University labs and small workshops want to teach a robot to handle objects as a person does, on an ordinary bench and beside people. They need a six-axis collaborative arm that carries a hand with three fingers and a thumb. The hand must turn an object between its fingertips. Users also take the hand off and fit other grippers, without opening the arm.

The arm works indoors, in dust, and is wiped down. If the power is cut, it must hold its load. ISO 10218-1 applies.

We are a machine builder with our own machine shop. Fitters assemble by hand, and every tool must pay for itself within two years.

| Target or limit | Value |
|---|---|
| Yearly volume | 1,500 |
| Factory cost, arm and hand | at most 9,000 euros |
| Reach | 850 mm |
| Payload, hand or gripper included | 5 kg, centre of mass up to 50 mm in front of the tool face |
| Travel of each arm joint | one full turn each way |
| Speed of each arm joint | 180°/s |
| Repeatability | ±0.1 mm |
| Lasting pinch of the hand | 0.1 kg |
| Mass with hand and table mounting | at most 23 kg |
| Mounting area on the table | at most 300 x 200 mm |
| Tool face | ISO 9409-1-50-4-M6 |
| Socket for other grippers | M8, eight pins, 24 V, 0.6 A |
| Foot | four M8 and two 8 mm dowels on a 132 mm circle |
| Supply from the cabinet | 48 V, at most 12 A, and a serial bus |

---

**What the stretched arm asks of each joint**

The worst case is the arm held out level. I settle on 425 mm from shoulder to elbow and 392.25 mm from elbow to wrist. The load's centre can then lie 163 mm beyond the first wrist axis (94.65 mm across and 132.3 mm out), or 980 mm from the shoulder.

The payload makes 5 x 9.81 x 0.98 = 48 Nm there. With my estimates of the link masses, the arm's own weight adds about 56 Nm. So the shoulder holds 104 Nm, the elbow about 45 Nm and the first wrist about 9 Nm.

Repeatability of 0.1 mm at 850 mm is 0.0067° at a joint. A good planetary gearbox has some 3 arcminutes of play, which is 0.7 mm at that radius, so it loses. I take strain wave gears, which have practically no play.

**Two sizes of joint, three of each**

Six different joints would spread the tooling over 1,500 pieces each. A single size fails on torque. The small joint peaks at 28 Nm, and the elbow needs 45. With large joints everywhere, the wrists gain about 7.5 kg, which adds some 62 Nm at the shoulder.

So there are two sizes, 116 and 75 mm across, and 4,500 of each a year. This is the main choice that the cost aim makes.

| | Large | Small |
|---|---|---|
| Joint, limits for mean and peak torque | 108 and 150 Nm | 11 and 28 Nm |
| Motor | 1.6 Nm | 0.33 Nm |
| Ratio | 101:1 | 101:1 |

At 180°/s the motors turn at 30 x 101 = 3,030 rpm, and they are rated for 3,100. Holding 104 Nm takes 1.03 Nm at the motor, or about 1.4 Nm if the gear loses a quarter. The 150 Nm peak takes about 2 Nm, so it relies on the motor's short overload.

The crossed rollers in each gear unit carry the link, so a joint needs no other output bearing. An optical disc reads the motor, where 0.0067° has become 0.68°. A magnetic ring on the output tells which turn the motor is in.

**A housing that opens where the fitter works**

Each joint has an output at one end and a side port to the next link. The housing must be tall enough to surround the port, but a level rim at that height would bury the drive board. I slant the rim by 19.5°, so on the side away from the port it falls below the board.

The hollow round the motor sleeve runs into the port, so it needs a sand core. I cast the housing in A356 by gravity die and machine its faces, seats and threads. Milling from solid wastes most of the metal, and pressure die casting would wash out the core. The lids are moulded in PC-ABS, and die-cut foam takes up the scatter of their posts.

**Joining links when the gear is in the way**

Screws from inside can't be reached past the gear. Instead, hexagon screws stand ready in the face that each output meets. Their heads pass through keyholes in the output flange, the joint is twisted by 12° or 15°, and a flat spanner tightens them through a gap of about 4 mm.

Ten M4 on a 102 mm circle, drawn to 4 kN each at a friction of 0.15, hold 10 x 4,000 x 0.15 x 0.051 = 306 Nm. A hard stop can bring 232 / 0.75 = 309 Nm, as the gear's loss adds to the torque at which the brake slips, so the screws must be drawn tighter. The output flanges are 7075-T6, with a rim of only 2.5 or 2 mm under the heads. A PTFE ring, pressed on by a rubber one, closes the gap against dust and fingers.

**Tubes between the joints**

Turned 6061-T6 tubes, bonded and pinned to their ends, are cheaper to tool than long castings. The upper tube is 85 mm across with a 2.5 mm wall, and 2 mm at its bored-out ends. The worst bending is a hard stop, when the joint's brake and gear let up to 309 Nm through. That gives 309,000 / 10,570 = 29 MPa. The forearm tube is 75 mm across and sees 38 MPa. At a pin hole that triples to 114 MPa, and 6061-T6 yields at 240 MPa. The bend at the elbow is a casting.

**Brakes that catch, then slip**

A disc brake strong enough to hold by friction alone needs a large magnet. I put a three-armed steel star on the motor shaft, between bronze washers. When the current stops, a spring lifts a pin between the arms.

The star slips at 2.3 Nm in a large joint, which is 232 Nm at the output, and at 0.35 Nm or 35 Nm in a small one. The arm stays held, and the slip limits the shock on the gear. The price is that a motor at rest may turn by up to a third before it is caught, which is 1.2° at the joint. If shoulder, elbow and first wrist all do so at full stretch, the load drops by 0.0207 x (980 + 555 + 163) = 35 mm, before any slip. A hand may lie below, so a capacitor on the 48 V must keep the motors holding after a stop or power cut until each has raised its joint to where the pin catches at once. The star can slip on its shaft, so at each start the controller finds that place anew, by turning each motor gently against its raised pin. The capacitor's size has to be worked out from the power that the joints draw and the time that they take to slow down and rise.

**Wires through six turning joints**

The 48 V and the bus run from board to board through hollow shafts, with a clear bore of 11.2 or 6.2 mm inside a PTFE liner. They lie loose, so that a full turn only twists them.

The hand can't live on the tool socket, which gives 14 W. Sixteen servos at 0.55 A and 5 V take 44 W. So the hand has its own leads outside the arm, and comes off without opening a joint. At 5 V, 8.8 A through 4 m of AWG22 would lose over 3 V. I send 24 V at 2.1 A, which loses under 4%, and convert it inside the palm. The leads cross each joint in a loop of their own.

**A hand with a motor at every joint**

Tendons from motors in the forearm would have to cross three wrists that turn fully. Coupled joints can't roll an object between the fingertips. So each of the four digits has four equal bus servos, each next to its joint.

A straight finger is 143 mm from knuckle axis to tip. The servo's rated 0.18 Nm gives 1.26 N there, and a pinch at a friction of 0.5 then holds about 0.13 kg.

At this volume the links are moulded in glass-filled nylon, and the palm and tips in ABS. One servo shoe serves eight places, so 12,000 a year share one mould.

**Building and servicing it**

Each joint is built and wired on the bench, and the arm then grows upward from the base. At each turning seam the wires are threaded through the open shaft before the twist. The two rings close the seam, and the lids go on last. The hand is wired as one unit and screwed to its plate. In service, a lid gives access to board, brake and encoders.

**Check against the brief**

- Volume: served by castings and moulds shared between joints and digits.
- Cost and payback of the tools: not costed, so quotes for parts and tools and the fitters' hours must be added up before release. Two joint sizes, gravity castings, plain tubes and repeated mouldings serve it.
- Reach: met. The last wrist axis gets 911.9 mm from the shoulder axis, and I rate the arm at 850 mm to stay clear of the straight pose.
- Payload: not yet shown, with 104 of 108 Nm at the shoulder and about 9 of 11 Nm at the wrist. The shoulder's margin is too thin for mass estimates, so the links must be weighed, and lightened if they bring more than 60 Nm. The tipping load on the crossed rollers is to be tested.
- Travel: met by each joint alone, as none has a stop. The output's magnetic ring reads only one turn, so the controller must store which one the joint is in. In some poses links meet earlier, so the controller checks each path against the shapes of the links and refuses one where they would meet. Near a full turn the outside leads bend tightly, and the wires in the elbow may twist further than is usual for long life. Both need a life test.
- Speed: met on the motors' rating, at 3,030 of 3,100 rpm. That margin is thin, so full speed under load is to be tested. The controller doesn't allow it at first: at full stretch the fingertips are about 1.15 m out, and its limit of 0.25 m/s leaves 0.25 / 1.15 = 0.22 rad/s, or 12°/s, until a risk assessment raises it. The shoulder at 104 Nm and full speed delivers 327 W, which takes at least 327 / 0.75 = 436 W of the supply's 576 W, and the hand may take another 58 W, so the joints can't all do this at once.
- Repeatability: to be tested.
- Pinch: missed when a straight finger lies level under the object. The 0.13 kg leaves out the finger's own weight, and its three outer servos alone take 0.042 of the 0.18 Nm. That leaves 0.138 / 0.143 = 0.965 N, or 0.098 kg, before the links. The servos need more lasting torque, or the finger less length. Other poses are to be tested. The hand can't lift what the arm can. If all sixteen servos stay at their limit, the palm heats up, and its board eases the grip at 75 °C.
- Turning an object: not shown. Each digit has four driven joints for it, but the paths of the tips have to be worked out, then tried.
- Mass: met, 20.15 kg.
- Mounting area: met, 260 x 176 mm.
- Tool face, socket and foot: met as given.
- Supply: met once the hand has its converter. It needs 24 V at 2.1 A, or 50 W, so a bought 60 W converter has to go in its supply box at the table, fed from the cabinet's 48 V. At an efficiency of 87% it takes 50.4 / 0.87 = 58 W, or 1.2 A of the 12, which leaves 10.8 A for the joints.
- Holding without power: missed. The arm's brakes are strong enough, with 232 Nm against 104 at the shoulder and 35 against 9 at the wrist, but until the capacitor is sized and fitted the load can drop by 35 mm before they catch, and further if a star slips. The drop before the catch is to be tested. The hand misses it too: its servos have no brakes, so it may let go of its object. Its supply therefore needs a battery that keeps them gripping through a power cut or stop, at up to 24 x 2.1 = 50 Wh for each hour.
- Dust and wiping: missed at the palm, where the leads pass through five open notches beside the board. These need rubber plugs. The arm's seals are to be tested.
- ISO 10218-1: missed until contact force has a limit, and otherwise to be tested. At full stretch 180°/s is 3.6 m/s at the fingertips, which could injure someone. So the controller starts with a limit of 0.25 m/s for every point of the arm and hand, and only a risk assessment may raise it. A slow arm can still crush, so the limit on contact force has to come from that assessment too, and the force at which the joints notice a person has to be measured.

The model that follows doesn't yet have the capacitor, the battery, the hand's 24 V converter, the palm's plugs, the fingers' stronger pinch or the limit on contact force. All six must be in place before release. How long must the hand hold an object without power?

design.py (build123d, millimetres) builds the pieces and their assembly, and ends with product, the parts list, where each made piece names the folder of its shop programs. Its other words: bodies: what moves as one, the first standing still; joins: how the copies of a body hold; joints: a tree, each at 0 in the pose drawn; stops: copies that meet at the end of a range; couples: gears, screws, belts and cables; followers: pushed along until they touch; springs: their two ends; order: each copy with the way it comes from, and how far; show: about six seconds of the product at work; stands: false if it is held, hung or bolted down; mounted: what a wall, door or bench holds; yearly: how many are made in a year; spec: the ratings, loads, sizes and flows of such a product; drives: what moves each axis; tools: tool points with their payload; harnesses: wires and cables with their ends, holds and runs, cut to length; tolerances: datums, sizes and fits that matter, by piece. Part 1 of 4:

FILE: design.py
"""Six-axis collaborative arm, 850 mm reach and 5 kg payload, with a four-digit hand of sixteen servos."""

from collections import defaultdict
from dataclasses import dataclass
from functools import cache
from math import cos, radians, sin, sqrt, tan

from build123d import *


# ---------------------------------------------------------------- axes and pose
SHOULDER_HEIGHT, UPPER_ARM, FOREARM, WRIST_OFFSET, TOOL_LENGTH = 89.2, 425, 392.25, 109.15, 82.3
POSE = dict(shoulder=-9, elbow=68, wrist_1=18, wrist_2=6.5, wrist_3=-15)
FINGER_POSE = dict(ring=(46, -5, 70, 108), middle=(38, 2, 42, 56), index=(70, 9, 33, 32))  # knuckle, spread, middle, end
THUMB_POSE = (94, 0, -36, 66)  # swing, twist, middle, end

# ---------------------------------------------------------------- standards and fits
PITCH = {2: 0.4, 3: 0.5, 4: 0.7, 6: 1, 8: 1.25}
CAP_HEAD = {2: (3.8, 1.5), 3: (5.5, 2.5), 4: (7, 3), 6: (10, 5), 8: (13, 6)}  # ISO 4762: head, key
SLIP, PILOT_PLAY, BOND, PRESS, CAM_FIT, BEARING_FIT = 0.02, 0.06, 0.03, 0.02, 0.012, 0.005  # on the radius; each comes off, or onto, the shaft
FLAT_PLAY = 0.1  # on each flat in a wave generator; the retaining compound fills it
LEAD = 0.4  # lead-in chamfers
STOCK = 1.2  # left on castings where they are machined
DRILL_POINT = 140

# ---------------------------------------------------------------- the same in both sizes of joint
LID_TILT, LID_WALL, LID_BEAD, BEAD_HEIGHT, LID_GAP = 19.5, 2, 1.5, 3.2, 0.8
GASKET, GASKET_SQUEEZED = 3, 2  # closed-cell foam, which takes up the scatter of the stack of posts
RECESS = 7  # width of a screw recess in a lid
LID_PAD = (32, 17.5, 38, 1.2)  # raised panel on the tall side of a small lid: degrees round it, foot, top, height
LID_BAND = (70, 18.3, 46, 0.55)  # the wider, lower band that it stands on
GREASE_BACK, GREASE_WAY = 3.5, 2  # the grease screw lies so far behind a port face
GUIDE_PIN, GUIDE_DEPTH = 3, 5.5
RIB, LEAD_NOTCH, LEAD_ANGLE = 7, 9, 20
SHORT_POST, TALL_POST, POST_STUD, POST_HEX = 8, 16, 6, 5.5
PLATE_STUD = 5  # stud of the posts on a bearing plate: it ends inside the plate, clear of the motor sleeve
BOARD, SHEET, BRACKET = 1.6, 1.5, 2
TIE_POST, TIE_POST_HEIGHT = (2.5, -7), 6  # the arriving wires are tied to it, under the board: behind the bearing plate's flat, and across
PRELOAD, PLATE_LIP = 1, 1.5  # fitted height of a wave spring, and the lip behind it
STAR_LIFT, WASHER, STAR, CLUTCH_SPRING = 0.5, 1.5, 1.5, 2
STAR_ARMS, ARM_TIP, ARM_TAPER, STAR_CLEAR = 3, 2.5, 14, (0.7, 0.5)  # an arm clears the released pin's stem and its collar by so much
PIN_ANGLE, PIN_STROKE, PIN_STEM, PIN_COLLAR = 120, 2.5, 4, (9, 2.3)
PIN_ENDS, PIN_OVERTRAVEL, SPRING_POCKET = (-3, 9), 0.7, (6, 4.3)
COLLAR_TOP = STAR_LIFT + WASHER - STAR_CLEAR[1]
COLLAR_LOW, BLOCK_CEILING = COLLAR_TOP - PIN_COLLAR[1], COLLAR_TOP + PIN_STROKE
BLOCK_X, BLOCK_HALF, BLOCK_HEIGHT, BLOCK_CORNER, BLOCK_SCREWS = (-5, 10), 10.8, 6.2, 4, [(6, -6.8), (6, 6.8)]  # from the pin, X outward
BLOCK_TOWER, BLOCK_PILOT, BLOCK_POCKET, BLOCK_MOUTH = (9, 15), (12, PIN_OVERTRAVEL - COLLAR_LOW), 10, -2
BRAKE_NUT, NUT_PITCH, MAGNET_RING, RING_FLAT, SET_SCREW = 3, 1, 3, 0.2, (2, 3)
COIL, COIL_NOSE, COIL_OHMS = (12, 19), (6, 3, 0.5), 10  # nose: thread, length, pitch
PULL_AMPS, HOLD_AMPS = 0.85, 0.3  # regulated from 12 V up to a coil at 115 C: 1.8 N at the start of the stroke, 3 N at its end
SPRING = dict(wire=0.35, outer=5.5, active_coils=3.5, free_length=9.5, fitted_length=SPRING_POCKET[1] + COLLAR_LOW)  # 1.1 N engaged, 1.9 N released
READER_SCREWS, READER_HEIGHT = [(8.5, -7), (8.5, 7)], 10  # from the edge of the disc
HEAD_HEIGHT, HEAD_SCREWS, HEAD_PEGS, HEAD_PEG = 2.5, [(5, -6), (5, 6)], [(0.5, -6.5), (0.5, 6.5)], (2, 1.3)  # from the edge of the magnet ring
HEAD_GAP, RING_SHIM = 0.5, 1  # the shim is chosen from 0.1 to 2 by a depth gauge laid on the tall posts, and sets the gap within 0.1
BUSH_WALL, BUSH_BELOW, BUSH_ROOF, TUBE_TOP = 1.5, 2, 3.3, 0.5  # centring bush and end of the cable tube, from the cover plate's underside
BUSH_CLOSURE = 0.05  # on the radius: the bore of the pressed bush closes by so much when warm, and the tube's end allows for it
LINER, LINER_BRIM, NOSE_MOUTH = 0.4, 0.7, 1.1  # wall and upper brim of the cable tube's liner, and the chamfer under its trumpet


class Module:
    """Sizes of a joint. Its origin is where its axis meets that of its side port; the output looks to -Z, the port to +X."""

    def __init__(self, **sizes):
        vars(self).update(sizes)
        s = self
        s.port_r = s.r - s.port_step
        s.face = -s.out  # mating face of the output flange
        s.end = s.face + s.rim + s.gap  # where the housing begins
        s.spline = s.face + s.spline_lift  # face of the rigid spline
        s.brim = s.spline + s.gear_length
        s.cam_low, s.cam_top = s.spline + 1 + s.cam_recess[1], s.spline + s.spline_width + s.cam_recess[1]  # hub of the wave generator
        s.nose = s.face - s.pilot_length - s.nose_length  # end of the flange's hub
        s.front = s.brim + s.seal[2] + 1  # underside of the front motor bearing
        s.hub_top = s.front + s.bearing[2]
        s.bulkhead_top = s.brim + s.bulkhead
        s.deck = s.sleeve_top + 6  # top of the bearing plate
        s.rear = s.deck - PLATE_LIP - PRELOAD - s.bearing[2]
        s.star_z = s.deck + STAR_LIFT + WASHER
        s.hub_z = s.star_z + STAR + WASHER + CLUTCH_SPRING
        s.board_z = s.deck + SHORT_POST
        s.board_top = s.board_z + BOARD
        s.thread_start, s.thread_end = s.hub_z - 0.8, s.board_top + 0.6
        s.set_screw_z, s.shaft_end, s.tube_bearing_z, s.disc_z = (s.board_top + up for up in (2.6, 4, 4.5, BRACKET + 4.6))
        s.ring_bore, s.disc_bore = s.tube_bearing[0] - 1, s.tube_bearing[1] + 2.5
        s.cover_z = s.board_top + TALL_POST
        s.ring_z = s.cover_z - HEAD_HEIGHT - HEAD_GAP - MAGNET_RING - RING_SHIM  # the cable tube's shoulder
        s.bush_seat = s.ring_bore + 2 * BUSH_WALL
        s.seat = s.cover_z + SHEET + SHORT_POST  # where the lid rests on its posts
        s.wall_r, s.sleeve_r = s.r - s.wall, s.stator_r + s.wall
        s.board_r = s.wall_r - 1
        s.pin_r = s.star_r + PIN_STEM / 2 + STAR_CLEAR[0]
        s.gear_bolts, s.spline_bolts = ([first + 360 / count * k for k in range(count)] for count, first in (s.gear_pattern, s.spline_pattern))
        s.bolts = [360 / (s.count + 2) * k for k in range(1, s.count + 2) if 2 * k != s.count + 2]  # none at the grease screw or the guide pin


LARGE = Module(
    name="Large", r=58, port_step=0.5, out=65.2, port=70.5, blend=(4, 30), lid_z=40.5,
    lid_corner=(55.5, 64.5, 3), lid_crown=(22, 68.5, 1), post_r=49, posts=(40, 140, 220, 320),  # radius, height, tilt
    screw=4, count=10, bolt_r=51, twist=12, keyhole=9.6, rim=2.5, gap=4.2, thread=9.2,
    wall=3.5, pilot_r=46, pilot_length=7, nose_length=4, port_ring=13.5, ribs=(45, 90, 180, 270, 315),
    gear_size=25, gear_r=55, gear_bolt_r=51, gear_ring=22, spline_r=42.5, spline_bolt_r=38.5, spline_width=11, mesh_r=31, gear_length=34, spline_lift=0.7,
    gear_pattern=(12, 22.5), spline_pattern=(16, 11.25), tube_bearing=(15, 21, 4), tube_race=16.6, brake_flats=21, wire_hole=8, trumpet=3.6,
    gear_screw=30, bulkhead=9, web=5, bearing=(25, 37, 7), race=28.8, seal=(24, 32, 4), nose_seal=(20, 28, 4),
    stator_r=42.5, rotor_r=24.5, stack=(-15, 7), winding=6, sleeve_top=18, plate_r=48.5, plate_screws=(90, 180, 270), flat=45,
    shaft_bore=17.5, cam_seat=22, shoulder=28, collar=33, rotor_seat=30, brake_seat=23, nut=(22, 26), hub_seat=20.5, tube=(16, 12),
    cam_flats=20.5, cam_recess=(32, 3), clip=(1.2, 2.8, 4.2), clip_groove=(21, 1.3),  # DIN 471: thickness, width, lug
    star_r=30, washer_r=17, hub_r=15, disc_r=25.5, ring_r=15, reader=270, cover_r=36, cover_flat=31,
    power_pins=("GND", "+48V"), power_rise=28,  # XT30; the wires arch so high over the board
    plugs=dict(J1=(35, -12, 90), J2=(38.5, 0.5, 90), J3=(38.5, 14, 90), J4=(38.5, -22.5, 90), J5=(22, -40, 0), J6=(-20, -43, 0), J7=(-44, 12, 90), J8=(-6, 44, 0)))
SMALL = Module(
    name="Small", r=37.5, port_step=0.3, out=47.25, port=47.4, blend=(3, 20), lid_z=28,
    lid_corner=(35.8, 54.5, -5), lid_crown=(15, 58, -5), post_r=29.5, posts=(60, 180, 300),
    screw=3, count=8, bolt_r=31.5, twist=15, keyhole=7.5, rim=2, gap=4, thread=7,
    wall=3, pilot_r=27, pilot_length=6, nose_length=2.5, port_ring=10.5, ribs=(48, 90, 150, 270, 312),
    gear_size=14, gear_r=35, gear_bolt_r=32, gear_ring=14.5, spline_r=25, spline_bolt_r=22, spline_width=7, mesh_r=18, gear_length=23.5, spline_lift=0.25,
    gear_pattern=(8, 22.5), spline_pattern=(8, 22.5), tube_bearing=(10, 15, 4), tube_race=11.3, brake_flats=13, wire_hole=6, trumpet=2.3,
    gear_screw=20, bulkhead=7, web=4, bearing=(17, 26, 5), race=19.9, seal=(16, 24, 3), nose_seal=(13, 19, 3),
    stator_r=25, rotor_r=14.2, stack=(-12, 1), winding=3.5, sleeve_top=7, plate_r=30, plate_screws=(90, 150, 270), flat=27,
    shaft_bore=11, cam_seat=14, shoulder=19.4, collar=23, rotor_seat=21, brake_seat=15, nut=(14, 17), hub_seat=12.7, tube=(10.3, 7),
    cam_flats=13.3, cam_recess=(22, 2.5), clip=(1, 2.1, 3.5), clip_groove=(13.4, 1.1),
    star_r=20, washer_r=11.5, hub_r=10, disc_r=15.5, ring_r=10, reader=240, cover_r=24, cover_flat=15,
    power_pins=("+48V", "GND"), power_rise=23,  # JST VH; the fused outlet is a Micro-Fit
    plugs=dict(J1=(21, -8.4, 90), J2=(21, 0.2, 180), J3=(21, 12, 90), J4=(21, -16.8, 90), J5=(4.4, -27.8, 0), J6=(-26.3, -9.7, 90), J7=(-26.5, 10, 90), J8=(-1, 27.5, 0)))

# ---------------------------------------------------------------- foot
TABLE_R, TABLE_WIDTH, TABLE_THICK, TABLE_SLOT_R, TABLE_SLOT, TABLE_ARC = 130, 176, 10, 107, 10.5, 64
TABLE_BOLTS, TABLE_STUD = (28, 152, 182, 332), 20  # the studs go on into the table's slots
BASE_R, BASE_RIM, BASE_CONE, BASE_FLOOR, BASE_SEAT, BASE_POCKET = 74.5, 12, 18, 3, 11, 15
BASE_HEIGHT = SHOULDER_HEIGHT - LARGE.out
BASE_BOLT_R, BASE_BOLTS, BASE_DOWELS, BASE_DOWEL_DEPTH = 66, (45, 135, 225, 315), (0, 180), 7
GLAND, GLAND_R, GLAND_Z, GLAND_ANGLE, GLAND_NOTCH, BASE_CABLE = (16, 1.5), 57, 12, 105, 34, 9  # the gland's flat runs the whole height of the base
GLAND_WASHER, GLAND_CORNER = (GLAND[0], 20, 1), 5.5
BASE_LEDGE, EARTH_R, EARTH_ANGLE, EARTH_WASHER = (33, 7), 39.5, 165, (4.3, 8, 0.5)  # radius and height of the ledge that takes the earth screw

# ---------------------------------------------------------------- tubes and elbow
UPPER_TUBE, UPPER_FLANGE, UPPER_BLEND, UPPER_SPIGOT = (85, 80), 4, 1.5, 22
UPPER_SEAT = UPPER_FLANGE + UPPER_BLEND  # the tube stands on the blend
FOREARM_TUBE, FOREARM_SPIGOT, ADAPTER_COLLAR = (75, 70), 20, 2.5
SOCKET_STEP = 0.5  # the tubes' ends are bored out by so much
STEP_BACK = LARGE.out + LARGE.port + SMALL.out + SMALL.port - WRIST_OFFSET
ELBOW_FACE, ELBOW_END, ELBOW_WALL = STEP_BACK - LARGE.out, 62, 4.5
ELBOW_ROWS = [((57.5, 46), (-57.5, 6)), ((57.5, 39), (-12, -33))]  # x, z of the inner and the outer side of the bend
UPPER_TUBE_LENGTH = UPPER_ARM - 2 * (LARGE.port + UPPER_SEAT)
ADAPTER_LENGTH = SMALL.rim + SMALL.gap + ADAPTER_COLLAR
FOREARM_TUBE_LENGTH = FOREARM - SMALL.port - ADAPTER_LENGTH - ELBOW_END
TUBE_PIN, TUBE_PIN_BACK = (3, 6), 10
UPPER_PINS, GLUE_RECESS = (90, 270), (0.1, 6, 16)  # flush pins in the plane of bending; depth, start and end of the glue's recess on a spigot

# ---------------------------------------------------------------- tool flange, ISO 9409-1-50-4-M6
TOOL_BOSS, TOOL_RECESS, TOOL_BOLT_R, TOOL_BOLTS, TOOL_DOWEL = (63, 6.5), (31.5, 6.2), 25, (45, 135, 225, 315), (6, 6.5)
TOOL_RING, TOOL_LIP, TOOL_SCREWS = 10, 2, (54, 126, 234, 306)
TOOL_HEIGHT = TOOL_LENGTH - SMALL.out - TOOL_RING
TOOL_FLOOR = 3.3  # behind the recess
TOOL_ROOM_R, TOOL_LEDGE, TOOL_BOARD_R, TOOL_BOARD_SCREWS = 25, (17, 13.5), 24, [(0, -20), (0, 20)]
SOCKET_Z, SOCKET_SEAT = 19.3, 36.5
CENTRE_HOLE, CENTRE_PLUG = 7, (11, 1, 0.3)  # blanking plug in the recess: head, its height, barb
TOOL_PLUGS, TOOL_PIN_ANGLE, TOOL_PIN_DEPTH = [(-12.5, 10), (7, 0)], 90, 4.5
TOOL_TIE, TIE_HOLES = Pos(-4, -9) * Rot(0, 0, 235), (2.8, 3)  # where the wires are tied to the tool board; diameter and offset of the tie's holes

# ---------------------------------------------------------------- hand; X toward the fingers, Y toward the thumb
SERVO_NOSE, SERVO_TAIL, SERVO_WIDTH, SERVO_DEPTH, HORN_R, HORN_FACE = 9.5, 24.5, 20, 23, 8, 14.5
SERVO_HOLES, HORN_HOLE_R, SERVO_SOCKET = [(-22.5, -8), (-22.5, 8)], 6, (-14.5, 7.9, -8)
HAND_PLATE, DECK, PALM_X, PALM_Y, PALM_CORNER = 3, 3, (-58, 48), 60, 8
PALM_BOTTOM, PALM_WALL, PALM_FILLET, PALM_RIM, PALM_DRAFT = -45, 2.5, 1.2, 1.5, 3
PALM_SIDE, PALM_HEEL, PALM_RIDGE = (-17, 28.5), (-36, 6), (8, 46)  # x of the block's side; y of the heel; back and end of the ridge beside the thumb
PALM_EYE, PALM_POST = (-24, -40.5), (12, 10, -16)  # x, z of the eye for a cable tie; length, width and foot of the posts between the knuckles
PALM_SCREWS = [(4, -46), (24, 54), (-42, 54), (-42, 14)]  # the first goes into a pillar in the block, the others into its deck
PEG_X, PEG, INSERT, HAND_SPIGOT = 35, (4, 2.5), (4, 6), (12, 4)  # diameters and lengths
SPIGOT_COLLAR = 5
KNUCKLE_X, FINGER_PITCH, THUMB_AT = 42, 45.5, (-41, 38)
SPREAD_X, MIDDLE_X, MIDDLE_LINK, THUMB_LINK, FINGERTIP, THUMB_TIP = 38, 15, 36, 46.5, 54, 60
FORK_THROAT, FORK_CHEEK, FORK_HALF, FORK_R, SHOE_CHEEK, SHOE_SOLE, CRADLE = 16.5, 2.5, 8, 9, 2, 7, 4
SHOE_SCREWS, SHOE_HALF, SHOE_LIP, SHOE_BOSS, SHOE_RIB, DRAFT = (-7, 7), 10.7, -19.9, 5.5, 1.5, 0.6
TIP_WALL, TIP_LAP, TIP_LIP, TIP_TAPER, TIP_EDGE = 2, 4, 1.4, 4, 2.6  # the wall, and the lip that laps over the shoe
FORK_WINDOW, SERVO_SEAM = (12.2, 4.5), 8  # place and diameter of the window in a cheek; the case's joints, from its middle
KNUCKLE_WEB, KNUCKLE_DECK, KNUCKLE_HALF, KNUCKLE_RIB = 3, 3, 12.5, 2.2
KNUCKLE_Z = -(HAND_PLATE + DECK + SHOE_SOLE + SERVO_TAIL)
HAND_BOARD, HAND_BOARD_AT, HAND_BOARD_LIFT = (70, 30), (-15.5, -15), 7.5
HAND_BOARD_SCREWS = [(u * (HAND_BOARD[0] / 2 - 4), v * (HAND_BOARD[1] / 2 - 4)) for u in (-1, 1) for v in (-1, 1)]
HAND_PLUGS = dict(J1=(21, -8.5), J2=(21, 10.5), **{ref: (11 - 11 * k, 8.5) for k, ref in enumerate(("J3", "J4", "J5", "J6"))})
SERVO_AMPS = 0.55  # the limit that is set in each servo: 0.27 N m in a lasting grip, and more only in one servo of a chain at a time
HAND_AMPS = 2.1  # at 24 V, with every servo at that limit
FINGER_RANGE = [(-18, 128), (-60, 60), (-29, 108), (-21, 117)]
THUMB_RANGE = [(-20, 120), (-27, 140), (-69, 109), (-77, 108)]
STRAP, UPPER_STRAP, FOREARM_STRAP = 3.5, (5, 20), (1, 38)  # thickness; distance from the tube's end, width
WRAP, BUNDLE = (1.2, 8), 3.1  # wall and length of a cable wrap; across the hand's leads
TIE_MOUNT, TIE_SLOT = (10, 19, 3), (3, 1.1)  # width, length and height of a mount for a cable tie, and its slot
WRIST_TURNS = [(46.5, 6, -34, 13, -8), (49, 7, -39.5, 13, -2), (47.8, 7.4, -46.5, 11, 4)]  # each turn of the wrist strap: radius, rise over the axis, place, width, lean
WRIST_PAD = (2, 0.2)  # radius of the padding that lies on the housing, and how far it is squeezed
WRIST_TOP, WRIST_TUNNEL = 232, (48.5, -27, -40)  # the leads come up between its turns: angle round the axis; radius, place and lean
GROMMETS = {"Thick grommet": (3.6, LARGE.wire_hole), "Thin grommet": (2.4, SMALL.wire_hole), "Tool grommet": (2.1, SMALL.wire_hole)}  # bore and neck
LEAD_WAY, LEAD_HOLE, LEAD_SLOT, LEAD_SLEEVE = (-35, -51), 10, 4.5, (16, 13)  # the leads pass the plate in a grommet with a long sleeve


# ================================================================ sketching aids
def polar(r, angles):
    return [(r * cos(radians(a)), r * sin(radians(a))) for a in angles]


def level(z, up=1):
    return Plane(origin=(0, 0, z), x_dir=(1, 0, 0), z_dir=(0, 0, up))


def side(x, z=0):
    """A face that looks along +X; its own X points up."""
    return Plane(origin=(x, 0, z), x_dir=(0, 0, 1), z_dir=(1, 0, 0))


def slant(z):
    return Plane(Pos(0, 0, z) * Rot(0, -LID_TILT, 0))


def chamfered(points):
    """The corners of a closed outline; a third number is that corner's chamfer."""
    out = []
    for before, p, after in zip(points[-1:] + points, points, points[1:] + points[:1]):
        corner = Vector(p[:2])
        out += [corner + (Vector(q[:2]) - corner).normalized() * p[2] for q in (before, after)] if len(p) > 2 else [corner]
    return [(p.X, p.Y) for p in out]


def section(points, plane=Plane.XZ, rounds=()):
    """Half section (radius, height) of a round body; rounds: (radius, height, fillet) of corners to round."""
    face = Face(Wire.make_polygon(chamfered(points)))
    for r, z, radius in rounds:
        face = face.fillet_2d(radius, [face.vertices().sort_by_distance((r, z, 0))[0]])
    return plane.location * face


def annulus(inner, outer, low, high):
    return section([(inner, low), (outer, low), (outer, high), (inner, high)])


def turned(*profiles):
    with BuildPart() as part:
        for profile in profiles:
            revolve(section(profile), Axis.Z)
    return part.part


def ring(bore, outside, height):
    return turned([(bore / 2, 0), (outside / 2, 0), (outside / 2, height), (bore / 2, height)])


def block(x, y, z, mode=Mode.ADD):
    with Locations((min(x), min(y), min(z))):
        Box(*(abs(b - a) for a, b in (x, y, z)), align=Align.MIN, mode=mode)


@dataclass
class Holes:
    """Like holes sunk into a face. kind: drill, tap, ream or flat (flat bottom); head: diameter and depth of a counterbore."""
    plane: Plane
    at: list
    d: float
    depth: float
    kind: str = "drill"
    head: tuple = ()
    fine: float = 0

    @property
    def pitch(self):
        return self.fine or PITCH[self.d]

    @property
    def pilot(self):
        """Diameter and full depth of the drilled hole."""
        if self.kind == "tap":
            return round(self.d - self.pitch + 0.01, 1), self.depth + 2.5 * self.pitch
        return (self.d - (0.2 if self.d <= 13 else 0.5), self.depth + 0.8) if self.kind == "ream" else (self.d, self.depth)


def hole_shapes(h):
    d, deep = h.pilot
    point = 0 if h.kind == "flat" else d / 2 / tan(radians(DRILL_POINT / 2))
    mouth = [(h.head[0] / 2, 0), (h.head[0] / 2, -h.head[1]), (h.d / 2, -h.head[1])] if h.head else [(h.d / 2, 0)]
    outline = [(0, 0), *mouth, (h.d / 2, -h.depth), (d / 2, -h.depth), (d / 2, -deep), (0, -deep - point)]
    shape = Solid.revolve(section(list(dict.fromkeys(outline))), 360, Axis.Z)
    return [h.plane.location * Pos(*at) * shape for at in h.at]


def sink(patterns):
    for h in patterns:
        add(hole_shapes(h), mode=Mode.SUBTRACT)


def flowing(*stretches):
    """A smooth body. Each stretch runs from its first oval to its last, drawn toward those between; an oval is (centre, half axis, half axis)."""
    faces = [Face.make_bezier_surface([[c + u, c + u + v * 2 * way, c - u + v * 2 * way, c - u] for c, u, v in ovals], [[1, 1 / 3, 1 / 3, 1]] * len(ovals))
             for ovals in stretches for way in (1, -1)]
    for c, u, v in (stretches[0][0], stretches[-1][-1]):
        faces.append(Face(Wire([Edge.make_bezier(c + u, c + u + v * 2 * way, c - u + v * 2 * way, c - u, weights=[1, 1 / 3, 1 / 3, 1]) for way in (1, -1)])))
    return Solid(Shell(faces)).fix()


def oval(r, z, tilt):
    """Round seen from above, in a plane that rises toward +X."""
    return Vector(0, 0, z), Vector(0, r, 0), Vector(r, 0, r * tan(radians(tilt)))


def between(a, b, share):
    return tuple(p + (q - p) * share for p, q in zip(a, b))


# ================================================================ the screwed connection between modules
def port_holes(s, face, r=None):
    """Screw circle, guide pin and grease way of a port. The face's X points to the grease screw."""
    r = r or s.port_r
    grease = Plane(origin=face.from_local_coords((r + 1, 0, -GREASE_BACK)), x_dir=face.z_dir, z_dir=face.x_dir)
    return [Holes(face, polar(s.bolt_r, s.bolts), s.screw, s.thread, "tap"),
            Holes(face, polar(s.bolt_r, [180]), GUIDE_PIN, GUIDE_DEPTH, "ream"),
            Holes(grease, [(0, 0)], 3, r + 4 - s.pilot_r, "tap", head=(6, 1.4))]


def keyhole_tracks(s):
    """Width, first and last angle of each track: the screws and the guide pin end at the first."""
    return [(s.screw + 0.4, a, a + s.twist) for a in s.bolts] + [(GUIDE_PIN + 0.2, 180, 180 + s.twist)]


def keyholes(s, z):
    with BuildSketch(level(z)) as sketch:
        for width, first, last in keyhole_tracks(s):
            SlotArc(Edge.make_circle(s.bolt_r, start_angle=first, end_angle=last), width)
        with Locations(*polar(s.bolt_r, [a + s.twist for a in s.bolts])):
            Circle(s.keyhole / 2)
    return sketch.sketch


TRACK, TRACK_PLAY = (1.8, 0.5), 0.1  # width and depth of the step on an output flange that the sliding ring runs in
SLIDING_FOOT, SLIDING_COLLAR, SLIT = 0.4, (0.5, 1.6), 1.5  # heights over the flange's back, and the collar's wall; the ring is opened to pass over its flange
SEAL_GRIP, SEAL_BEAD, SEAL_FOLD, SEAL_GROOVE = 0.1, 1.8, (2.25, 2.9), (1.35, 2.6)  # stretch over the collar, top of the bead; depth and height of the fold's back and of its groove
SEAL_LIP, LIP_TIP = 0.6, (0.9, 0.55)  # the lip is bent back so far and presses with about 28 N, 18 N in a small joint; depth and width of its tip
BAND_DEPTH, BAND_SQUEEZE, BAND_GROOVE = 2.4, 0.4, 0.5  # the plain ring in the forearm's seam, which doesn't turn


def sliding_ring_blank(s):
    inner = s.r - TRACK[0] + TRACK_PLAY
    return [(inner, -TRACK[1], 0.2), (s.r - 0.2, -TRACK[1]), (s.r - 0.2, SLIDING_COLLAR[1]), (inner, SLIDING_COLLAR[1])]


def collar_r(s):
    return s.r - TRACK[0] + TRACK_PLAY + SLIDING_COLLAR[0]


def sliding_ring(s):
    """Turns with the housing; its foot is the seam's running face, on the anodised track of the output flange."""
    with BuildPart() as part:
        revolve(section(sliding_ring_blank(s)), Axis.Z)
        revolve(annulus(collar_r(s), s.r, SLIDING_FOOT, s.gap), Axis.Z, mode=Mode.SUBTRACT)
        block((0, -s.r), (-SLIT / 2, SLIT / 2), (-s.gap, s.gap), Mode.SUBTRACT)
    return part.part


def seal_ring(s):
    """The sliding ring's spring: its lip sticks to the housing's end, and its bead presses the foot onto the track."""
    bore, tip, (fold, knee), (groove, waist), (edge, land) = s.r - collar_r(s) + SEAL_GRIP, s.gap + SEAL_LIP, SEAL_FOLD, SEAL_GROOVE, LIP_TIP
    outline = [(bore, SLIDING_FOOT), (0, SLIDING_FOOT, 0.2), (0, SEAL_BEAD + 0.2, 0.3), (groove - 0.3, waist - 0.2), (groove, waist), (edge - land, tip - land + 0.1), (edge, tip),
               (fold, knee), (fold, SEAL_BEAD, 0.4), (bore, SEAL_BEAD)]
    with BuildPart() as part:
        revolve(section([(s.r - depth, *rest) for depth, *rest in outline]), Axis.Z)
        block((TRACK[0] - 0.2 - s.r, 0.3 - s.r), (-SLIT / 2, SLIT / 2), (TRACK_PLAY - TRACK[1], SEAL_BEAD + 0.1))  # a nib stops the slit and drives the sliding ring
    return part.part


def make_forearm_seal_ring():
    r, gap = SMALL.r, SMALL.gap
    low, high = -BAND_SQUEEZE, gap + BAND_SQUEEZE
    return turned([(r - BAND_DEPTH, low, 0.5), (r, low, 0.5), (r, gap / 2 - BAND_GROOVE), (r - BAND_GROOVE, gap / 2), (r, gap / 2 + BAND_GROOVE), (r, high, 0.5), (r - BAND_DEPTH, high, 0.5)])


# ================================================================ housing and lid
@cache
def neck(s):
    """The side port, lofted from its round face into the barrel."""
    wires = []
    for t in (0, 0.2, 0.4, 0.6, 0.8, 1):
        points = []
        for down, across in polar(1, [7.5 * k for k in range(48)]):
            y = s.port_r * across
            foot = sqrt(s.r**2 - y**2)
            flare = s.blend[0] * (0.55 - 0.45 * down) + s.blend[1] * across**2 * (0.9 - 0.1 * down)
            points.append(((1 - t)**2 * (s.port + STOCK) + 2 * t * (1 - t) * (foot + 0.3) + t**2 * (foot - 1), y, -down * (s.port_r + t**2 * flare)))
        wires.append(Wire([Edge.make_spline(points, periodic=True, parameters=list(range(49)))]))
    root = Wire([Edge.make_spline([(0, y, z) for _, y, z in points], periodic=True, parameters=list(range(49)))])
    return Solid(Shell([Face(wires[0]), *Shell.make_loft(wires).faces(), *Shell.make_loft([wires[-1], root], ruled=True).faces(), Face(root)])).fix()


@cache
def housing_skin(s):
    with BuildPart() as skin:
        with Locations((0, 0, s.end - STOCK)):
            Cylinder(s.r, 3 * s.r, rotation=(0, 0, 180), align=(Align.CENTER, Align.CENTER, Align.MIN))
        add(neck(s))
        split(bisect_by=slant(s.lid_z).offset(STOCK), keep=Keep.BOTTOM)
    return skin.part


@cache
def housing_room(s):
    """What the sand core leaves hollow: gear room, motor sleeve, the ribbed space round it, and the port"""
    low, high, top = s.end - STOCK - 1, 1.5 * s.r, s.sleeve_top + STOCK
    bore, hub, pocket, web = s.seal[1] / 2 - 1 - STOCK, s.bearing[1] / 2 + s.wall, s.stator_r - STOCK, s.brim + s.web
    back, wide, mouth = s.port - s.port_ring, s.port_r - s.wall - 0.5, s.pilot_r - STOCK
    with BuildPart() as port:
        revolve(section([(0, 0), (0, wide), (back, wide), (back, 0)], Plane.XY, [(back, wide, 2)]), Axis.X)
        split(bisect_by=level(s.bulkhead_top + 2), keep=Keep.TOP)
        revolve(section([(1, 0), (1, mouth), (s.port + STOCK + 1, mouth), (s.port + STOCK + 1, 0)], Plane.XY), Axis.X)
        revolve(section([(0, low), (s.r, low), (s.r, s.bulkhead_top + 1), (s.sleeve_r + 1, s.bulkhead_top + 1), (s.sleeve_r + 1, high), (0, high)]), Axis.Z, mode=Mode.SUBTRACT)
    with BuildPart() as room:
        revolve(section([(0, low), (s.gear_r - STOCK, low), (s.gear_r - STOCK, s.brim - STOCK), (bore, s.brim - STOCK), (bore, s.hub_top), (hub, s.hub_top),
                         (hub, web), (pocket, web), (pocket, top), (s.sleeve_r, top), (s.sleeve_r, s.bulkhead_top), (s.wall_r, s.bulkhead_top), (s.wall_r, high), (0, high)],
                        rounds=[(s.gear_r - STOCK, s.brim - STOCK, 2), (hub, web, 2), (pocket, web, 2), (s.sleeve_r, s.bulkhead_top, 1.5), (s.wall_r, s.bulkhead_top, 0.8)]).rotate(Axis.Z, 165), Axis.Z)
        add(port.part)
        with BuildSketch(level(s.bulkhead_top - 1)) as ribs:
            for a in s.ribs:
                with Locations(Rot(0, 0, a)):
                    Rectangle(1.6 * s.r, RIB + s.screw - 3 if a in s.plate_screws else s.wall, align=(Align.MIN, Align.CENTER))
            Circle(s.sleeve_r - 1, mode=Mode.SUBTRACT)
        extrude(ribs.sketch, top - s.bulkhead_top + 1, mode=Mode.SUBTRACT)
        with Locations(Rot(0, 0, LEAD_ANGLE)):
            block((pocket - 2, s.sleeve_r + 1), (-LEAD_NOTCH / 2, LEAD_NOTCH / 2), (s.stack[1] - 1, top + 1))
    return room.part


def front_bores(s):
    """Radius and floor of the seats cut from the output end: gear, shaft seal, passage."""
    return [(s.gear_r, s.brim), (s.seal[1] / 2, s.brim + s.seal[2]), (s.seal[1] / 2 - 1, s.front + 1)]


def rear_bores(s):
    """The same from the lid's end: bearing plate, stator, front bearing."""
    return [(s.board_r + 0.5, s.sleeve_top), (s.stator_r, s.stack[0]), (s.bearing[1] / 2, s.front)]


def housing_holes(s):
    return [*port_holes(s, side(s.port)),
            Holes(level(s.brim, -1), polar(s.gear_bolt_r, [-a for a in s.gear_bolts]), s.screw, s.bulkhead + 1.5, "tap"),
            Holes(level(s.sleeve_top), polar(s.plate_r, s.plate_screws), s.screw, 2 * s.screw - 0.8, "tap")]


def seat(plane, r, depth, lead=LEAD):
    """Cuts a round seat with its lead-in into a face."""
    cut = section([(0, STOCK), (r + lead, STOCK), (r + lead, 0), (r, -lead), (r, -depth), (0, -depth)] if lead else [(0, 0), (r, 0), (r, -depth), (0, -depth)])
    add(plane.location * Solid.revolve(cut, 360, Axis.Z), mode=Mode.SUBTRACT)


def housing(s):
    (gear, seal, passage), (plate, stator, bearing) = front_bores(s), rear_bores(s)
    skin, room = housing_skin(s), housing_room(s)
    with BuildPart() as part:
        add(skin)
        split(bisect_by=slant(s.lid_z), keep=Keep.BOTTOM)
        split(bisect_by=level(s.end), keep=Keep.TOP)
        split(bisect_by=side(s.port), keep=Keep.BOTTOM)
        add(room, mode=Mode.SUBTRACT)
        for mouth, (r, floor), lead in ((s.end, gear, LEAD), (s.brim, seal, LEAD), (s.brim, passage, 0)):
            seat(level(mouth, -1), r, floor - mouth, lead)
        for mouth, (r, floor), lead in ((s.sleeve_top + 2, plate, 0), (s.sleeve_top, stator, LEAD), (s.hub_top, bearing, LEAD)):
            seat(level(mouth), r, mouth - floor, lead)
        seat(side(s.port), s.pilot_r, s.pilot_length + 1)
        sink(housing_holes(s))
    return part.part


def lid_dome(s, foot, inset):
    corner = oval(s.lid_corner[0] - inset, s.lid_corner[1] - inset, s.lid_corner[2])
    crown, middle = (oval(r, s.lid_crown[1] - inset, s.lid_crown[2]) for r in (s.lid_crown[0], 5))
    wall, top = between(foot, corner, 0.72 + 0.045 * inset), between(corner, crown, (7.5 - inset / 2) / (s.lid_corner[0] - s.lid_crown[0]))
    return [foot, wall], [wall, corner, top], [top, crown, middle]


def lid_recesses(s, z, width):
    with BuildPart() as part:
        with BuildSketch(level(z)):
            with Locations(*[Rot(0, 0, a) * Pos(s.post_r + 7, 0) for a in s.posts]):
                SlotCenterToCenter(14, width)
        extrude(amount=16, taper=-4)
    return part.part


@cache
def lid_skin(s):
    z = s.lid_z + LID_GAP / cos(radians(LID_TILT))
    rim, flank, edge, foot = (oval(s.r + out, z + up, LID_TILT) for out, up in ((LID_BEAD, 0), (LID_BEAD - 0.1, 2), (LID_BEAD - 0.15, BEAD_HEIGHT - 0.2), (0, BEAD_HEIGHT)))
    recesses = lid_recesses(s, s.seat + LID_WALL, RECESS)
    with BuildPart() as part:
        add(flowing([rim, flank], [flank, edge, foot], *lid_dome(s, foot, 0)))
        if s is SMALL:
            arc, low, high, proud = LID_BAND
            band = section([(s.r - 3.5, low), (s.r + proud, low), (s.r + proud - 1.2, high), (s.r - 2.2, high + 3.5), (s.r - 3.5, high + 3.5)])
            revolve(band.rotate(Axis.Z, 180 - arc / 2), Axis.Z, arc)
            arc, low, high, proud = LID_PAD
            pad = section([(s.r - 3, low), (s.r + proud, low), (s.r + proud - 0.85, high, 0.4), (s.r - 3, high)])
            revolve(pad.rotate(Axis.Z, 180 - arc / 2), Axis.Z, arc)
        add(recesses, mode=Mode.SUBTRACT)
    return part.part


@cache
def lid_room(s):
    bosses = lid_recesses(s, s.seat, RECESS + 3)
    with BuildPart() as part:
        add(flowing(*lid_dome(s, oval(s.r - LID_WALL + 0.2, s.lid_z, LID_TILT), LID_WALL)))
        add(bosses, mode=Mode.SUBTRACT)
        add(flowing([oval(s.r + 0.35, s.lid_z - 0.5, LID_TILT), oval(s.r + 0.25, s.lid_z + GASKET_SQUEEZED / cos(radians(LID_TILT)), LID_TILT)]))
        with BuildSketch(level(s.seat - 0.5)):
            with Locations(*polar(s.post_r, s.posts)):
                Circle(1.8)
        extrude(amount=LID_WALL + 0.5)
    return part.part


def lid(s):
    skin, room = lid_skin(s), lid_room(s)
    with BuildPart() as part:
        add(skin)
        add(room, mode=Mode.SUBTRACT)
    return part.part


def gasket_ovals(s):
    return [(r / cos(radians(LID_TILT)), r) for r in (s.r - 0.3, s.wall_r - 0.5)]


def gasket(s):
    with BuildPart() as part:
        with BuildSketch():
            outer, inner = gasket_ovals(s)
            Ellipse(*outer)
            Ellipse(*inner, mode=Mode.SUBTRACT)
        extrude(amount=GASKET)
    return part.part


# ================================================================ output flange, shaft, bearing plate
def output_flange_profile(s):
    pilot, pocket, tube = s.face - s.pilot_length, s.spline - s.nose_seal[2], s.tube_bearing[0] / 2
    back = s.face + s.rim
    return [(s.tube[1] / 2, s.nose, NOSE_MOUTH), (tube + 3, s.nose, LEAD), (tube + 3, pilot), (s.pilot_r - PILOT_PLAY, pilot, LEAD), (s.pilot_r - PILOT_PLAY, s.face),
            (s.r, s.face, 0.3), (s.r, back - TRACK[1], 0.2), (s.r - TRACK[0], back - TRACK[1]), (s.r - TRACK[0], back, 0.1), (s.spline_r, back, LEAD), (s.spline_r, s.spline),
            (s.nose_seal[1] / 2, s.spline, LEAD), (s.nose_seal[1] / 2, pocket), (tube, pocket, LEAD), (tube, s.nose + 1.2), (s.tube[1] / 2, s.nose + 1.2)]


def output_flange_holes(s):
    outlet = s.mesh_r - 2
    return [Holes(level(s.face - s.pilot_length, -1), polar(s.spline_bolt_r, s.spline_bolts), s.screw + 0.4, s.pilot_length + 1.5, head=(CAP_HEAD[s.screw][0] + 0.5, s.screw + 0.2)),
            Holes(level(s.spline), [(outlet, 0)], 3, s.spline_lift + GREASE_BACK + 1.2, "flat"),
            Holes(side(s.pilot_r, s.face - GREASE_BACK), [(0, 0)], GREASE_WAY, s.pilot_r - outlet)]


def output_flange(s):
    with BuildPart() as part:
        revolve(section(output_flange_profile(s)), Axis.Z)
        extrude(keyholes(s, s.face), s.rim, dir=(0, 0, 1), mode=Mode.SUBTRACT)
        sink(output_flange_holes(s))
    return part.part


def cable_tube_profile(s):
    """Bonded into the flange; the free end runs in a ball bearing, has a shoulder for the magnet ring, and centres the cover plate."""
    outer, inner, journal, neck = s.tube[0] / 2, s.tube[1] / 2, s.tube_bearing[0] / 2, s.ring_bore / 2 - BEARING_FIT
    low, socket, shoulder, high = s.nose + 1.2, s.spline, s.tube_bearing_z - 1, s.cover_z + TUBE_TOP
    pilot, step = s.ring_bore / 2 - BUSH_CLOSURE - BOND, s.cover_z - HEAD_HEIGHT
    return [(inner, low, 0.2), (journal - BOND, low, 0.3), (journal - BOND, socket), (outer, socket + 0.5), (outer, shoulder - 0.5), (journal - BEARING_FIT, shoulder),
            (journal - BEARING_FIT, s.ring_z, 0.15), (neck, s.ring_z), (neck, step - 0.3), (pilot, step), (pilot, high, 0.3), (inner, high, 0.2)]


def ring_flat(s):
    return s.ring_bore / 2 - RING_FLAT


def cable_tube(s):
    with BuildPart() as part:
        revolve(section(cable_tube_profile(s)), Axis.Z)
        block((-s.r, -ring_flat(s)), (-s.r, s.r), (s.ring_z, s.cover_z + TUBE_TOP), Mode.SUBTRACT)  # the ring's set screw bears here
    return part.part


def cable_liner(s):
    """Thin PTFE tube, flared hot over both ends of the cable tube: the wires touch no metal in the joint, and leave over a trumpet of their bend radius."""
    r, top, low = s.tube[1] / 2, s.cover_z + TUBE_TOP, s.nose + NOSE_MOUTH - s.trumpet
    rim = r + s.trumpet + 0.2
    with BuildPart() as part:
        revolve(section([(r - LINER, low - LINER), (rim, low - LINER), (rim, low), (r, low), (r, top), (r + LINER_BRIM, top), (r + LINER_BRIM, top + LINER), (r - LINER, top + LINER)],
                        rounds=[(r, low, s.trumpet), (r - LINER, low - LINER, s.trumpet + LINER), (r - LINER, top + LINER, LINER)]), Axis.Z)
    return part.part


def ground_seats(s):
    """Radius, start and end of the nose seal's land, the cam's lead-in and its p5 seat, the shaft seal's land and the two bearing seats."""
    ends = s.spline - s.nose_seal[2] + 0.6, s.spline + 1, s.cam_low - s.clip_groove[1] / 2, s.cam_top, s.front, s.hub_top
    radii = s.nose_seal[0] / 2, s.cam_seat / 2 - SLIP, s.cam_seat / 2 + CAM_FIT, s.seal[0] / 2, s.bearing[0] / 2 + BEARING_FIT
    return [*zip(radii, ends, ends[1:]), (radii[-1], s.rear, s.deck + STAR_LIFT)]


def motor_shaft_profile(s, grinding=0):
    *front, (rear, _, rear_end) = ground_seats(s)
    if grinding:  # lead-in and seat are turned as one
        front[1:3] = [(front[2][0], front[1][1], front[2][2])]
    rising = [*[(r + grinding, z) for r, z, _ in front], (s.shoulder / 2, s.hub_top), (s.collar / 2, s.stack[0] - 1.5)]
    falling = [(s.collar / 2, s.stack[0]), (s.rotor_seat / 2 - BOND, s.stack[1]), (s.shoulder / 2, s.rear), (rear + grinding, rear_end),
               (s.brake_seat / 2 - SLIP, s.hub_z - CLUTCH_SPRING - 0.2), (s.nut[0] / 2, s.thread_end), (s.hub_seat / 2 - SLIP, s.shaft_end)]
    sides = []
    for steps in (rising, falling[::-1]):
        points, last = [], s.shaft_bore / 2
        for r, z in steps:
            points += [(last, z), (r, z, min(0.3, (r - last) / 2))]
            last = r
        sides.append(points)
    return sides[0] + sides[1][::-1]


def motor_shaft(s):
    with BuildPart() as part:
        revolve(section(motor_shaft_profile(s)), Axis.Z)
        revolve(annulus(s.clip_groove[0] / 2, s.r, s.cam_low - s.clip_groove[1], s.cam_low), Axis.Z, mode=Mode.SUBTRACT)
        for way in (1, -1):  # two flats drive the wave generator, and two the friction washers
            block((way * (s.cam_flats / 2 - FLAT_PLAY), way * s.r), (-s.r, s.r), (s.spline, s.cam_top), Mode.SUBTRACT)
            block((way * (s.brake_flats / 2 - SLIP), way * s.r), (-s.r, s.r), (s.deck + STAR_LIFT, s.shaft_end), Mode.SUBTRACT)
    return part.part


def bearing_plate_profile(s):
    seat_r, lip = s.bearing[1] / 2, s.deck - PLATE_LIP
    return [(seat_r, s.rear, LEAD), (s.stator_r - SLIP, s.rear, LEAD), (s.stator_r - SLIP, s.sleeve_top), (s.board_r, s.sleeve_top, LEAD), (s.board_r, s.deck, LEAD),
            (seat_r - 2.5, s.deck, 0.3), (seat_r - 2.5, lip), (seat_r, lip)]


def reader_place(s):
    return Rot(0, 0, s.reader) * Pos(s.disc_r, 0, 0)


def pin_place(s):
    return Rot(0, 0, PIN_ANGLE) * Pos(s.pin_r, 0, 0)


def tie_post(s):
    return s.flat - TIE_POST[0], TIE_POST[1]


def board_posts(s):
    """Where the board is held: the lid's posts, then the two under the encoder reader."""
    return polar(s.post_r, s.posts) + [tuple((reader_place(s) * Pos(*p)).position)[:2] for p in READER_SCREWS]


def bearing_plate_holes(s):
    top, through = level(s.deck), s.deck - s.rear
    return [Holes(top, polar(s.plate_r, s.plate_screws), s.screw + 0.4, s.deck - s.sleeve_top + 0.5),
            Holes(top, board_posts(s) + [tie_post(s)] + [tuple((pin_place(s) * Pos(*p)).position)[:2] for p in BLOCK_SCREWS], 3, through + 1, "tap"),
            Holes(top, polar(s.pin_r, [PIN_ANGLE]), *SPRING_POCKET, "flat", head=BLOCK_PILOT)]


def bearing_plate(s):
    with BuildPart() as part:
        revolve(section(bearing_plate_profile(s)), Axis.Z)
        split(bisect_by=side(s.flat), keep=Keep.BOTTOM)
        sink(bearing_plate_holes(s))
    return part.part


# ================================================================ brake
def brake_star(s):
    """Three tapered arms with round tips: at full speed the pin has 4.5 ms between two of them, and needs 3.3."""
    tip, hub = s.star_r - ARM_TIP, s.washer_r + 0.5
    (u, v), = polar(ARM_TIP, [90 - ARM_TAPER])
    root = v + (tip + u - hub / 2) * tan(radians(ARM_TAPER))
    with BuildPart() as part:
        with BuildSketch() as star:
            Circle(hub)
            with PolarLocations(0, STAR_ARMS, start_angle=PIN_ANGLE + 180 / STAR_ARMS):
                Polygon((hub / 2, -root), (tip + u, -v), (tip + u, v), (hub / 2, root), align=None)
            with PolarLocations(tip, STAR_ARMS, start_angle=PIN_ANGLE + 180 / STAR_ARMS):
                Circle(ARM_TIP)
            fillet([p for p in star.vertices() if abs(Vector(p).length - hub) < 0.01], 3)
            Circle(s.brake_seat / 2 + 0.1, mode=Mode.SUBTRACT)
        extrude(amount=STAR)
    return part.part


def friction_washer(s):
    with BuildPart() as part:
        with BuildSketch():
            Circle(s.washer_r)
        extrude(amount=WASHER)
        with BuildSketch():
            Circle(s.brake_seat / 2 + 0.1)
            Rectangle(s.brake_flats + 0.15, 2 * s.washer_r, mode=Mode.INTERSECT)
        extrude(amount=WASHER, mode=Mode.SUBTRACT)
    return part.part


def brake_nut(s):
    """Tightened until the dry star slips at 2.3 N m in a large joint, or 0.35 N m in a small one.
    That takes half of the spring's rated load at a friction of 0.2, and all of it at 0.1."""
    with BuildPart() as part:
        with BuildSketch():
            RegularPolygon(s.nut[1] / 2, 6, major_radius=False)
            Circle(s.nut[0] / 2, mode=Mode.SUBTRACT)
        extrude(amount=BRAKE_NUT)
    return part.part


def brake_pin_profile():
    """The stem runs in the brake block, and the collar rises between the star's arms until it meets the block's ceiling; the foot centres the spring."""
    stem, collar, (foot, head) = PIN_STEM / 2 - PILOT_PLAY, PIN_COLLAR[0] / 2, PIN_ENDS
    return [(0, foot), (stem, foot, LEAD), (stem, COLLAR_LOW), (collar, COLLAR_LOW, 0.2), (collar, COLLAR_TOP, 0.1), (stem, COLLAR_TOP), (stem, head, LEAD), (0, head)]


def brake_block_holes():
    top, foot = level(BLOCK_TOWER[1]), level(-BLOCK_PILOT[1], -1)
    return [Holes(foot, [(0, 0)], PIN_STEM, BLOCK_PILOT[1] + BLOCK_TOWER[1] - COIL_NOSE[1], "ream", head=(BLOCK_POCKET, BLOCK_PILOT[1] + BLOCK_CEILING)),
            Holes(top, [(0, 0)], COIL_NOSE[0], COIL_NOSE[1] + 0.8, "tap", fine=COIL_NOSE[2]),
            Holes(level(BLOCK_HEIGHT), BLOCK_SCREWS, 3.4, BLOCK_HEIGHT + 0.3, head=(6, 3.2))]

def make_brake_block():
    """Guides and stops the pin, and carries the solenoid; its pilot leads the brake's force into the bearing plate."""
    with BuildPart() as part:
        with BuildSketch():
            with Locations((sum(BLOCK_X) / 2, 0)):
                RectangleRounded(BLOCK_X[1] - BLOCK_X[0], 2 * BLOCK_HALF, BLOCK_CORNER)
        extrude(amount=BLOCK_HEIGHT)
        pilot, tower = BLOCK_PILOT[0] / 2 - SLIP, BLOCK_TOWER[0] / 2
        revolve(section([(0, -BLOCK_PILOT[1]), (pilot, -BLOCK_PILOT[1], LEAD), (pilot, 0), (tower, 0), (tower, BLOCK_TOWER[1]), (0, BLOCK_TOWER[1])]), Axis.Z)
        block((-BLOCK_HALF, BLOCK_MOUTH), (-BLOCK_HALF, BLOCK_HALF), (-BLOCK_PILOT[1], BLOCK_CEILING), Mode.SUBTRACT)  # the star passes here
        sink(brake_block_holes())
    return part.part


def make_brake_pin():
    return turned(brake_pin_profile())


def make_brake_spring():
    return ring(SPRING["outer"] - 2 * SPRING["wire"], SPRING["outer"], SPRING["fitted_length"])


def make_brake_solenoid():
    r, h, nose = COIL[0] / 2, COIL[1], COIL_NOSE[0] / 2
    return turned([(1.3, -COIL_NOSE[1]), (nose, -COIL_NOSE[1], 0.3), (nose, 0), (r, 0), (r, h, 0.5), (1.3, h), (1.3, h - 1), (2.8, h - 1), (2.8, h / 3), (1.3, h / 3)])


def make_solenoid_plunger():
    tip, face, shoulder, button = PIN_ENDS[1] - BLOCK_TOWER[1], COIL[1] / 3, COIL[1] - 1 - PIN_STROKE, COIL[1] + 1.5
    return turned([(0, tip), (1.2, tip, 0.2), (1.2, face), (2.75, face), (2.75, shoulder), (1.2, shoulder), (1.2, button, 0.3), (0, button)])


# ================================================================ encoders, board, cover plate
def encoder_hub_profile(s):
    bore, spigot, race, lip, low, top = s.hub_seat / 2, s.disc_bore / 2 - BOND, s.tube_bearing[1] / 2 + BEARING_FIT, s.shaft_bore / 2 + 0.3, s.thread_end + 0.2, s.ring_z - 0.8
    return [(bore, low, 0.3), (s.hub_r, low, 0.2), (s.hub_r, s.disc_z, 0.2), (spigot, s.disc_z), (spigot, top, 0.3), (race, top, 0.3), (race, s.tube_bearing_z),
            (lip, s.tube_bearing_z), (lip, s.shaft_end), (bore, s.shaft_end)]


def set_screw_face(r, z):
    return Plane(origin=(-r, 0, z), x_dir=(0, 0, 1), z_dir=(-1, 0, 0))


def encoder_hub_hole(s):
    return Holes(set_screw_face(s.hub_r, s.set_screw_z), [(0, 0)], SET_SCREW[0], s.hub_r - s.hub_seat / 2 + 1, "tap")


def encoder_hub(s):
    return bolted(turned(encoder_hub_profile(s)), encoder_hub_hole(s))


def magnet_ring(s):
    return bolted(ring(s.ring_bore, 2 * s.ring_r, MAGNET_RING), Holes(set_screw_face(s.ring_r, MAGNET_RING / 2), [(0, 0)], SET_SCREW[0], s.ring_r))


def make_reader_bracket():
    with BuildPart() as part:
        with BuildSketch():
            with Locations((6.5, 0)):
                RectangleRounded(11, 21, 2)
            with Locations(*READER_SCREWS):
                Circle(1.7, mode=Mode.SUBTRACT)
        extrude(amount=BRACKET)
    return part.part


def make_encoder_reader():
    with BuildPart() as part:
        with BuildSketch():
            Polygon((-4, -5), (4, -10), (12, -10), (12, 10), (4, 10), (-4, 5), align=None)
            with Locations(*READER_SCREWS):
                Circle(1.6, mode=Mode.SUBTRACT)
        extrude(amount=READER_HEIGHT)
        block((-4, 1), (-10, 10), (4, 5.8), Mode.SUBTRACT)
    return part.part


def head_place(s):
    return Rot(0, 0, 180) * Pos(s.ring_r, 0, 0)


def make_output_encoder_head():
    with BuildPart() as part:
        with BuildSketch():
            with Locations((2.5, 0)):
                RectangleRounded(11, 18, 1.5)
            with Locations(*HEAD_SCREWS):
                Circle(1, mode=Mode.SUBTRACT)
        extrude(amount=HEAD_HEIGHT)
        with BuildSketch(level(HEAD_HEIGHT)):
            with Locations(*HEAD_PEGS):
                Circle(HEAD_PEG[0] / 2 - SLIP)
        extrude(amount=HEAD_PEG[1])
        chamfer(part.edges().group_by(Axis.Z)[-1], 0.3)
    return part.part


def on_head(s, places):
    return [tuple((head_place(s) * Pos(*p)).position)[:2] for p in places]


def cover_plate_outline(s):
    with BuildSketch() as plate:
        Circle(s.cover_r)
        with Locations((s.cover_flat, 0), reader_place(s) * Pos(2, 0)):
            Rectangle(s.r, 2 * s.r, align=(Align.MIN, Align.CENTER), mode=Mode.SUBTRACT)
        with Locations(*[Rot(0, 0, a) * Pos(s.post_r / 2, 0) for a in s.posts]):
            SlotCenterToCenter(s.post_r, 7)
        with Locations(pin_place(s) * Pos(5, 0)):
            SlotCenterToCenter(10, COIL[0] + 1.5, mode=Mode.SUBTRACT)
        with Locations(*polar(s.post_r, s.posts)):
            Circle(1.8, mode=Mode.SUBTRACT)
        with Locations(*on_head(s, HEAD_SCREWS)):
            Circle(1.2, mode=Mode.SUBTRACT)
    return plate.sketch


def cover_plate_holes(s):
    """Reamed in one jig: the bush's seat, and the holes for the encoder head's pegs."""
    return [Holes(level(SHEET), at, d, SHEET + 1, "ream") for at, d in (([(0, 0)], s.bush_seat), (on_head(s, HEAD_PEGS), HEAD_PEG[0]))]


def cover_plate(s):
    with BuildPart() as part:
        extrude(cover_plate_outline(s), SHEET)
        sink(cover_plate_holes(s))
    return part.part


def centring_bush_profile(s):
    """Pressed into the cover plate, it runs on the end of the cable tube and keeps the encoder head on the magnet ring's axis; its roof takes the grommet"""
    bore, seat_r, hole, top = s.ring_bore / 2, s.bush_seat / 2 + 2 * PRESS, s.wire_hole / 2, BUSH_ROOF + SHEET
    collar = s.bush_seat / 2 + 1
    return [(bore, -BUSH_BELOW, 0.3), (seat_r, -BUSH_BELOW, LEAD), (seat_r, SHEET), (collar, SHEET, 0.1), (collar, top, LEAD), (hole, top, 0.2), (hole, BUSH_ROOF, 0.2), (bore, BUSH_ROOF)]


def make_grommet(bore, hole):
    neck, lip = hole / 2, hole / 2 + 1.2
    return turned([(bore / 2, -1.2), (lip, -1.2, 0.4), (lip, 0), (neck, 0), (neck, SHEET), (lip, SHEET), (lip, SHEET + 1.2, 0.4), (bore / 2, SHEET + 1.2)])


def make_hand_grommet():
    bore, neck, sleeve, end = BUNDLE / 2, LEAD_HOLE / 2, LEAD_SLEEVE[0] / 2, -HAND_PLATE - LEAD_SLEEVE[1]
    return turned([(neck, end), (sleeve - 1, end, 1), (sleeve, -HAND_PLATE), (neck, -HAND_PLATE), (neck, 0), (neck + 1, 0), (neck + 1, 1.2, 0.6), (bore, 1.2), (bore, -HAND_PLATE - 1.2)])


def drive_board_holes(s):
    """Centre and diameter of the openings for the encoder hub and the brake block's tower."""
    return [((0, 0), 2 * s.hub_r + 2), (polar(s.pin_r, [PIN_ANGLE])[0], BLOCK_TOWER[0] + 1)]


def drive_board(s):
    with BuildPart() as part:
        with BuildSketch():
            Circle(s.board_r)
            with Locations((s.flat, 0)):
                Rectangle(s.r, 2 * s.r, align=(Align.MIN, Align.CENTER), mode=Mode.SUBTRACT)
            for at, d in drive_board_holes(s) + [(at, 3.2) for at in board_posts(s)]:
                with Locations(at):
                    Circle(d / 2, mode=Mode.SUBTRACT)
        extrude(amount=BOARD)
    return part.part


# ================================================================ bought gear, motor, bearings and seals
def roller_track(s):
    """Radius, height and half diagonal of the crossed rollers."""
    return s.spline_r + 0.5, s.brim - s.gear_ring / 2 - 1, s.gear_ring / 6


def flexspline(s):
    cup, wall, low = s.mesh_r - 0.1, 0.5, s.brim - 2
    body = turned([(cup - wall, s.spline + 1), (cup, s.spline + 1), (cup, low), (s.gear_r - SLIP, low), (s.gear_r - SLIP, s.brim, LEAD),
                   (s.spline_r + 2, s.brim), (s.spline_r + 2, low + wall), (cup - wall, low + wall)])
    return bolted(body, gear_holes(s))


def bolted(body, holes):
    with BuildPart() as part:
        add(body)
        sink([holes])
    return part.part


def gear_holes(s):
    return Holes(level(s.brim), polar(s.gear_bolt_r, s.gear_bolts), s.screw + 0.5, s.gear_ring)


def roller_outer(s):
    (r, z, h), low, high = roller_track(s), s.brim - s.gear_ring, s.brim - 2
    return bolted(turned([(r + 0.3, low), (s.gear_r - SLIP, low, LEAD), (s.gear_r - SLIP, high), (r + 0.3, high), (r + 0.3, z + h - 0.3), (r + h, z), (r + 0.3, z - h + 0.3)]), gear_holes(s))


def roller_inner(s):
    (r, z, h), low, high = roller_track(s), s.spline + s.spline_width, s.brim - 3
    body = turned([(s.mesh_r + 1, low), (r - 0.5, low), (r - 0.5, z - h - 0.47), (r + h - 0.03, z), (r - 0.5, z + h + 0.47), (r - 0.5, high), (s.mesh_r + 1, high)])
    return bolted(body, Holes(level(high), polar(s.spline_bolt_r, s.spline_bolts), s.screw, high - low))


def rigid_spline(s):
    high = s.spline + s.spline_width
    body = turned([(s.mesh_r, s.spline), (s.spline_r - SLIP, s.spline, LEAD), (s.spline_r - SLIP, high), (s.mesh_r, high)])
    return bolted(body, Holes(level(high), polar(s.spline_bolt_r, s.spline_bolts), s.screw + 0.5, s.spline_width))
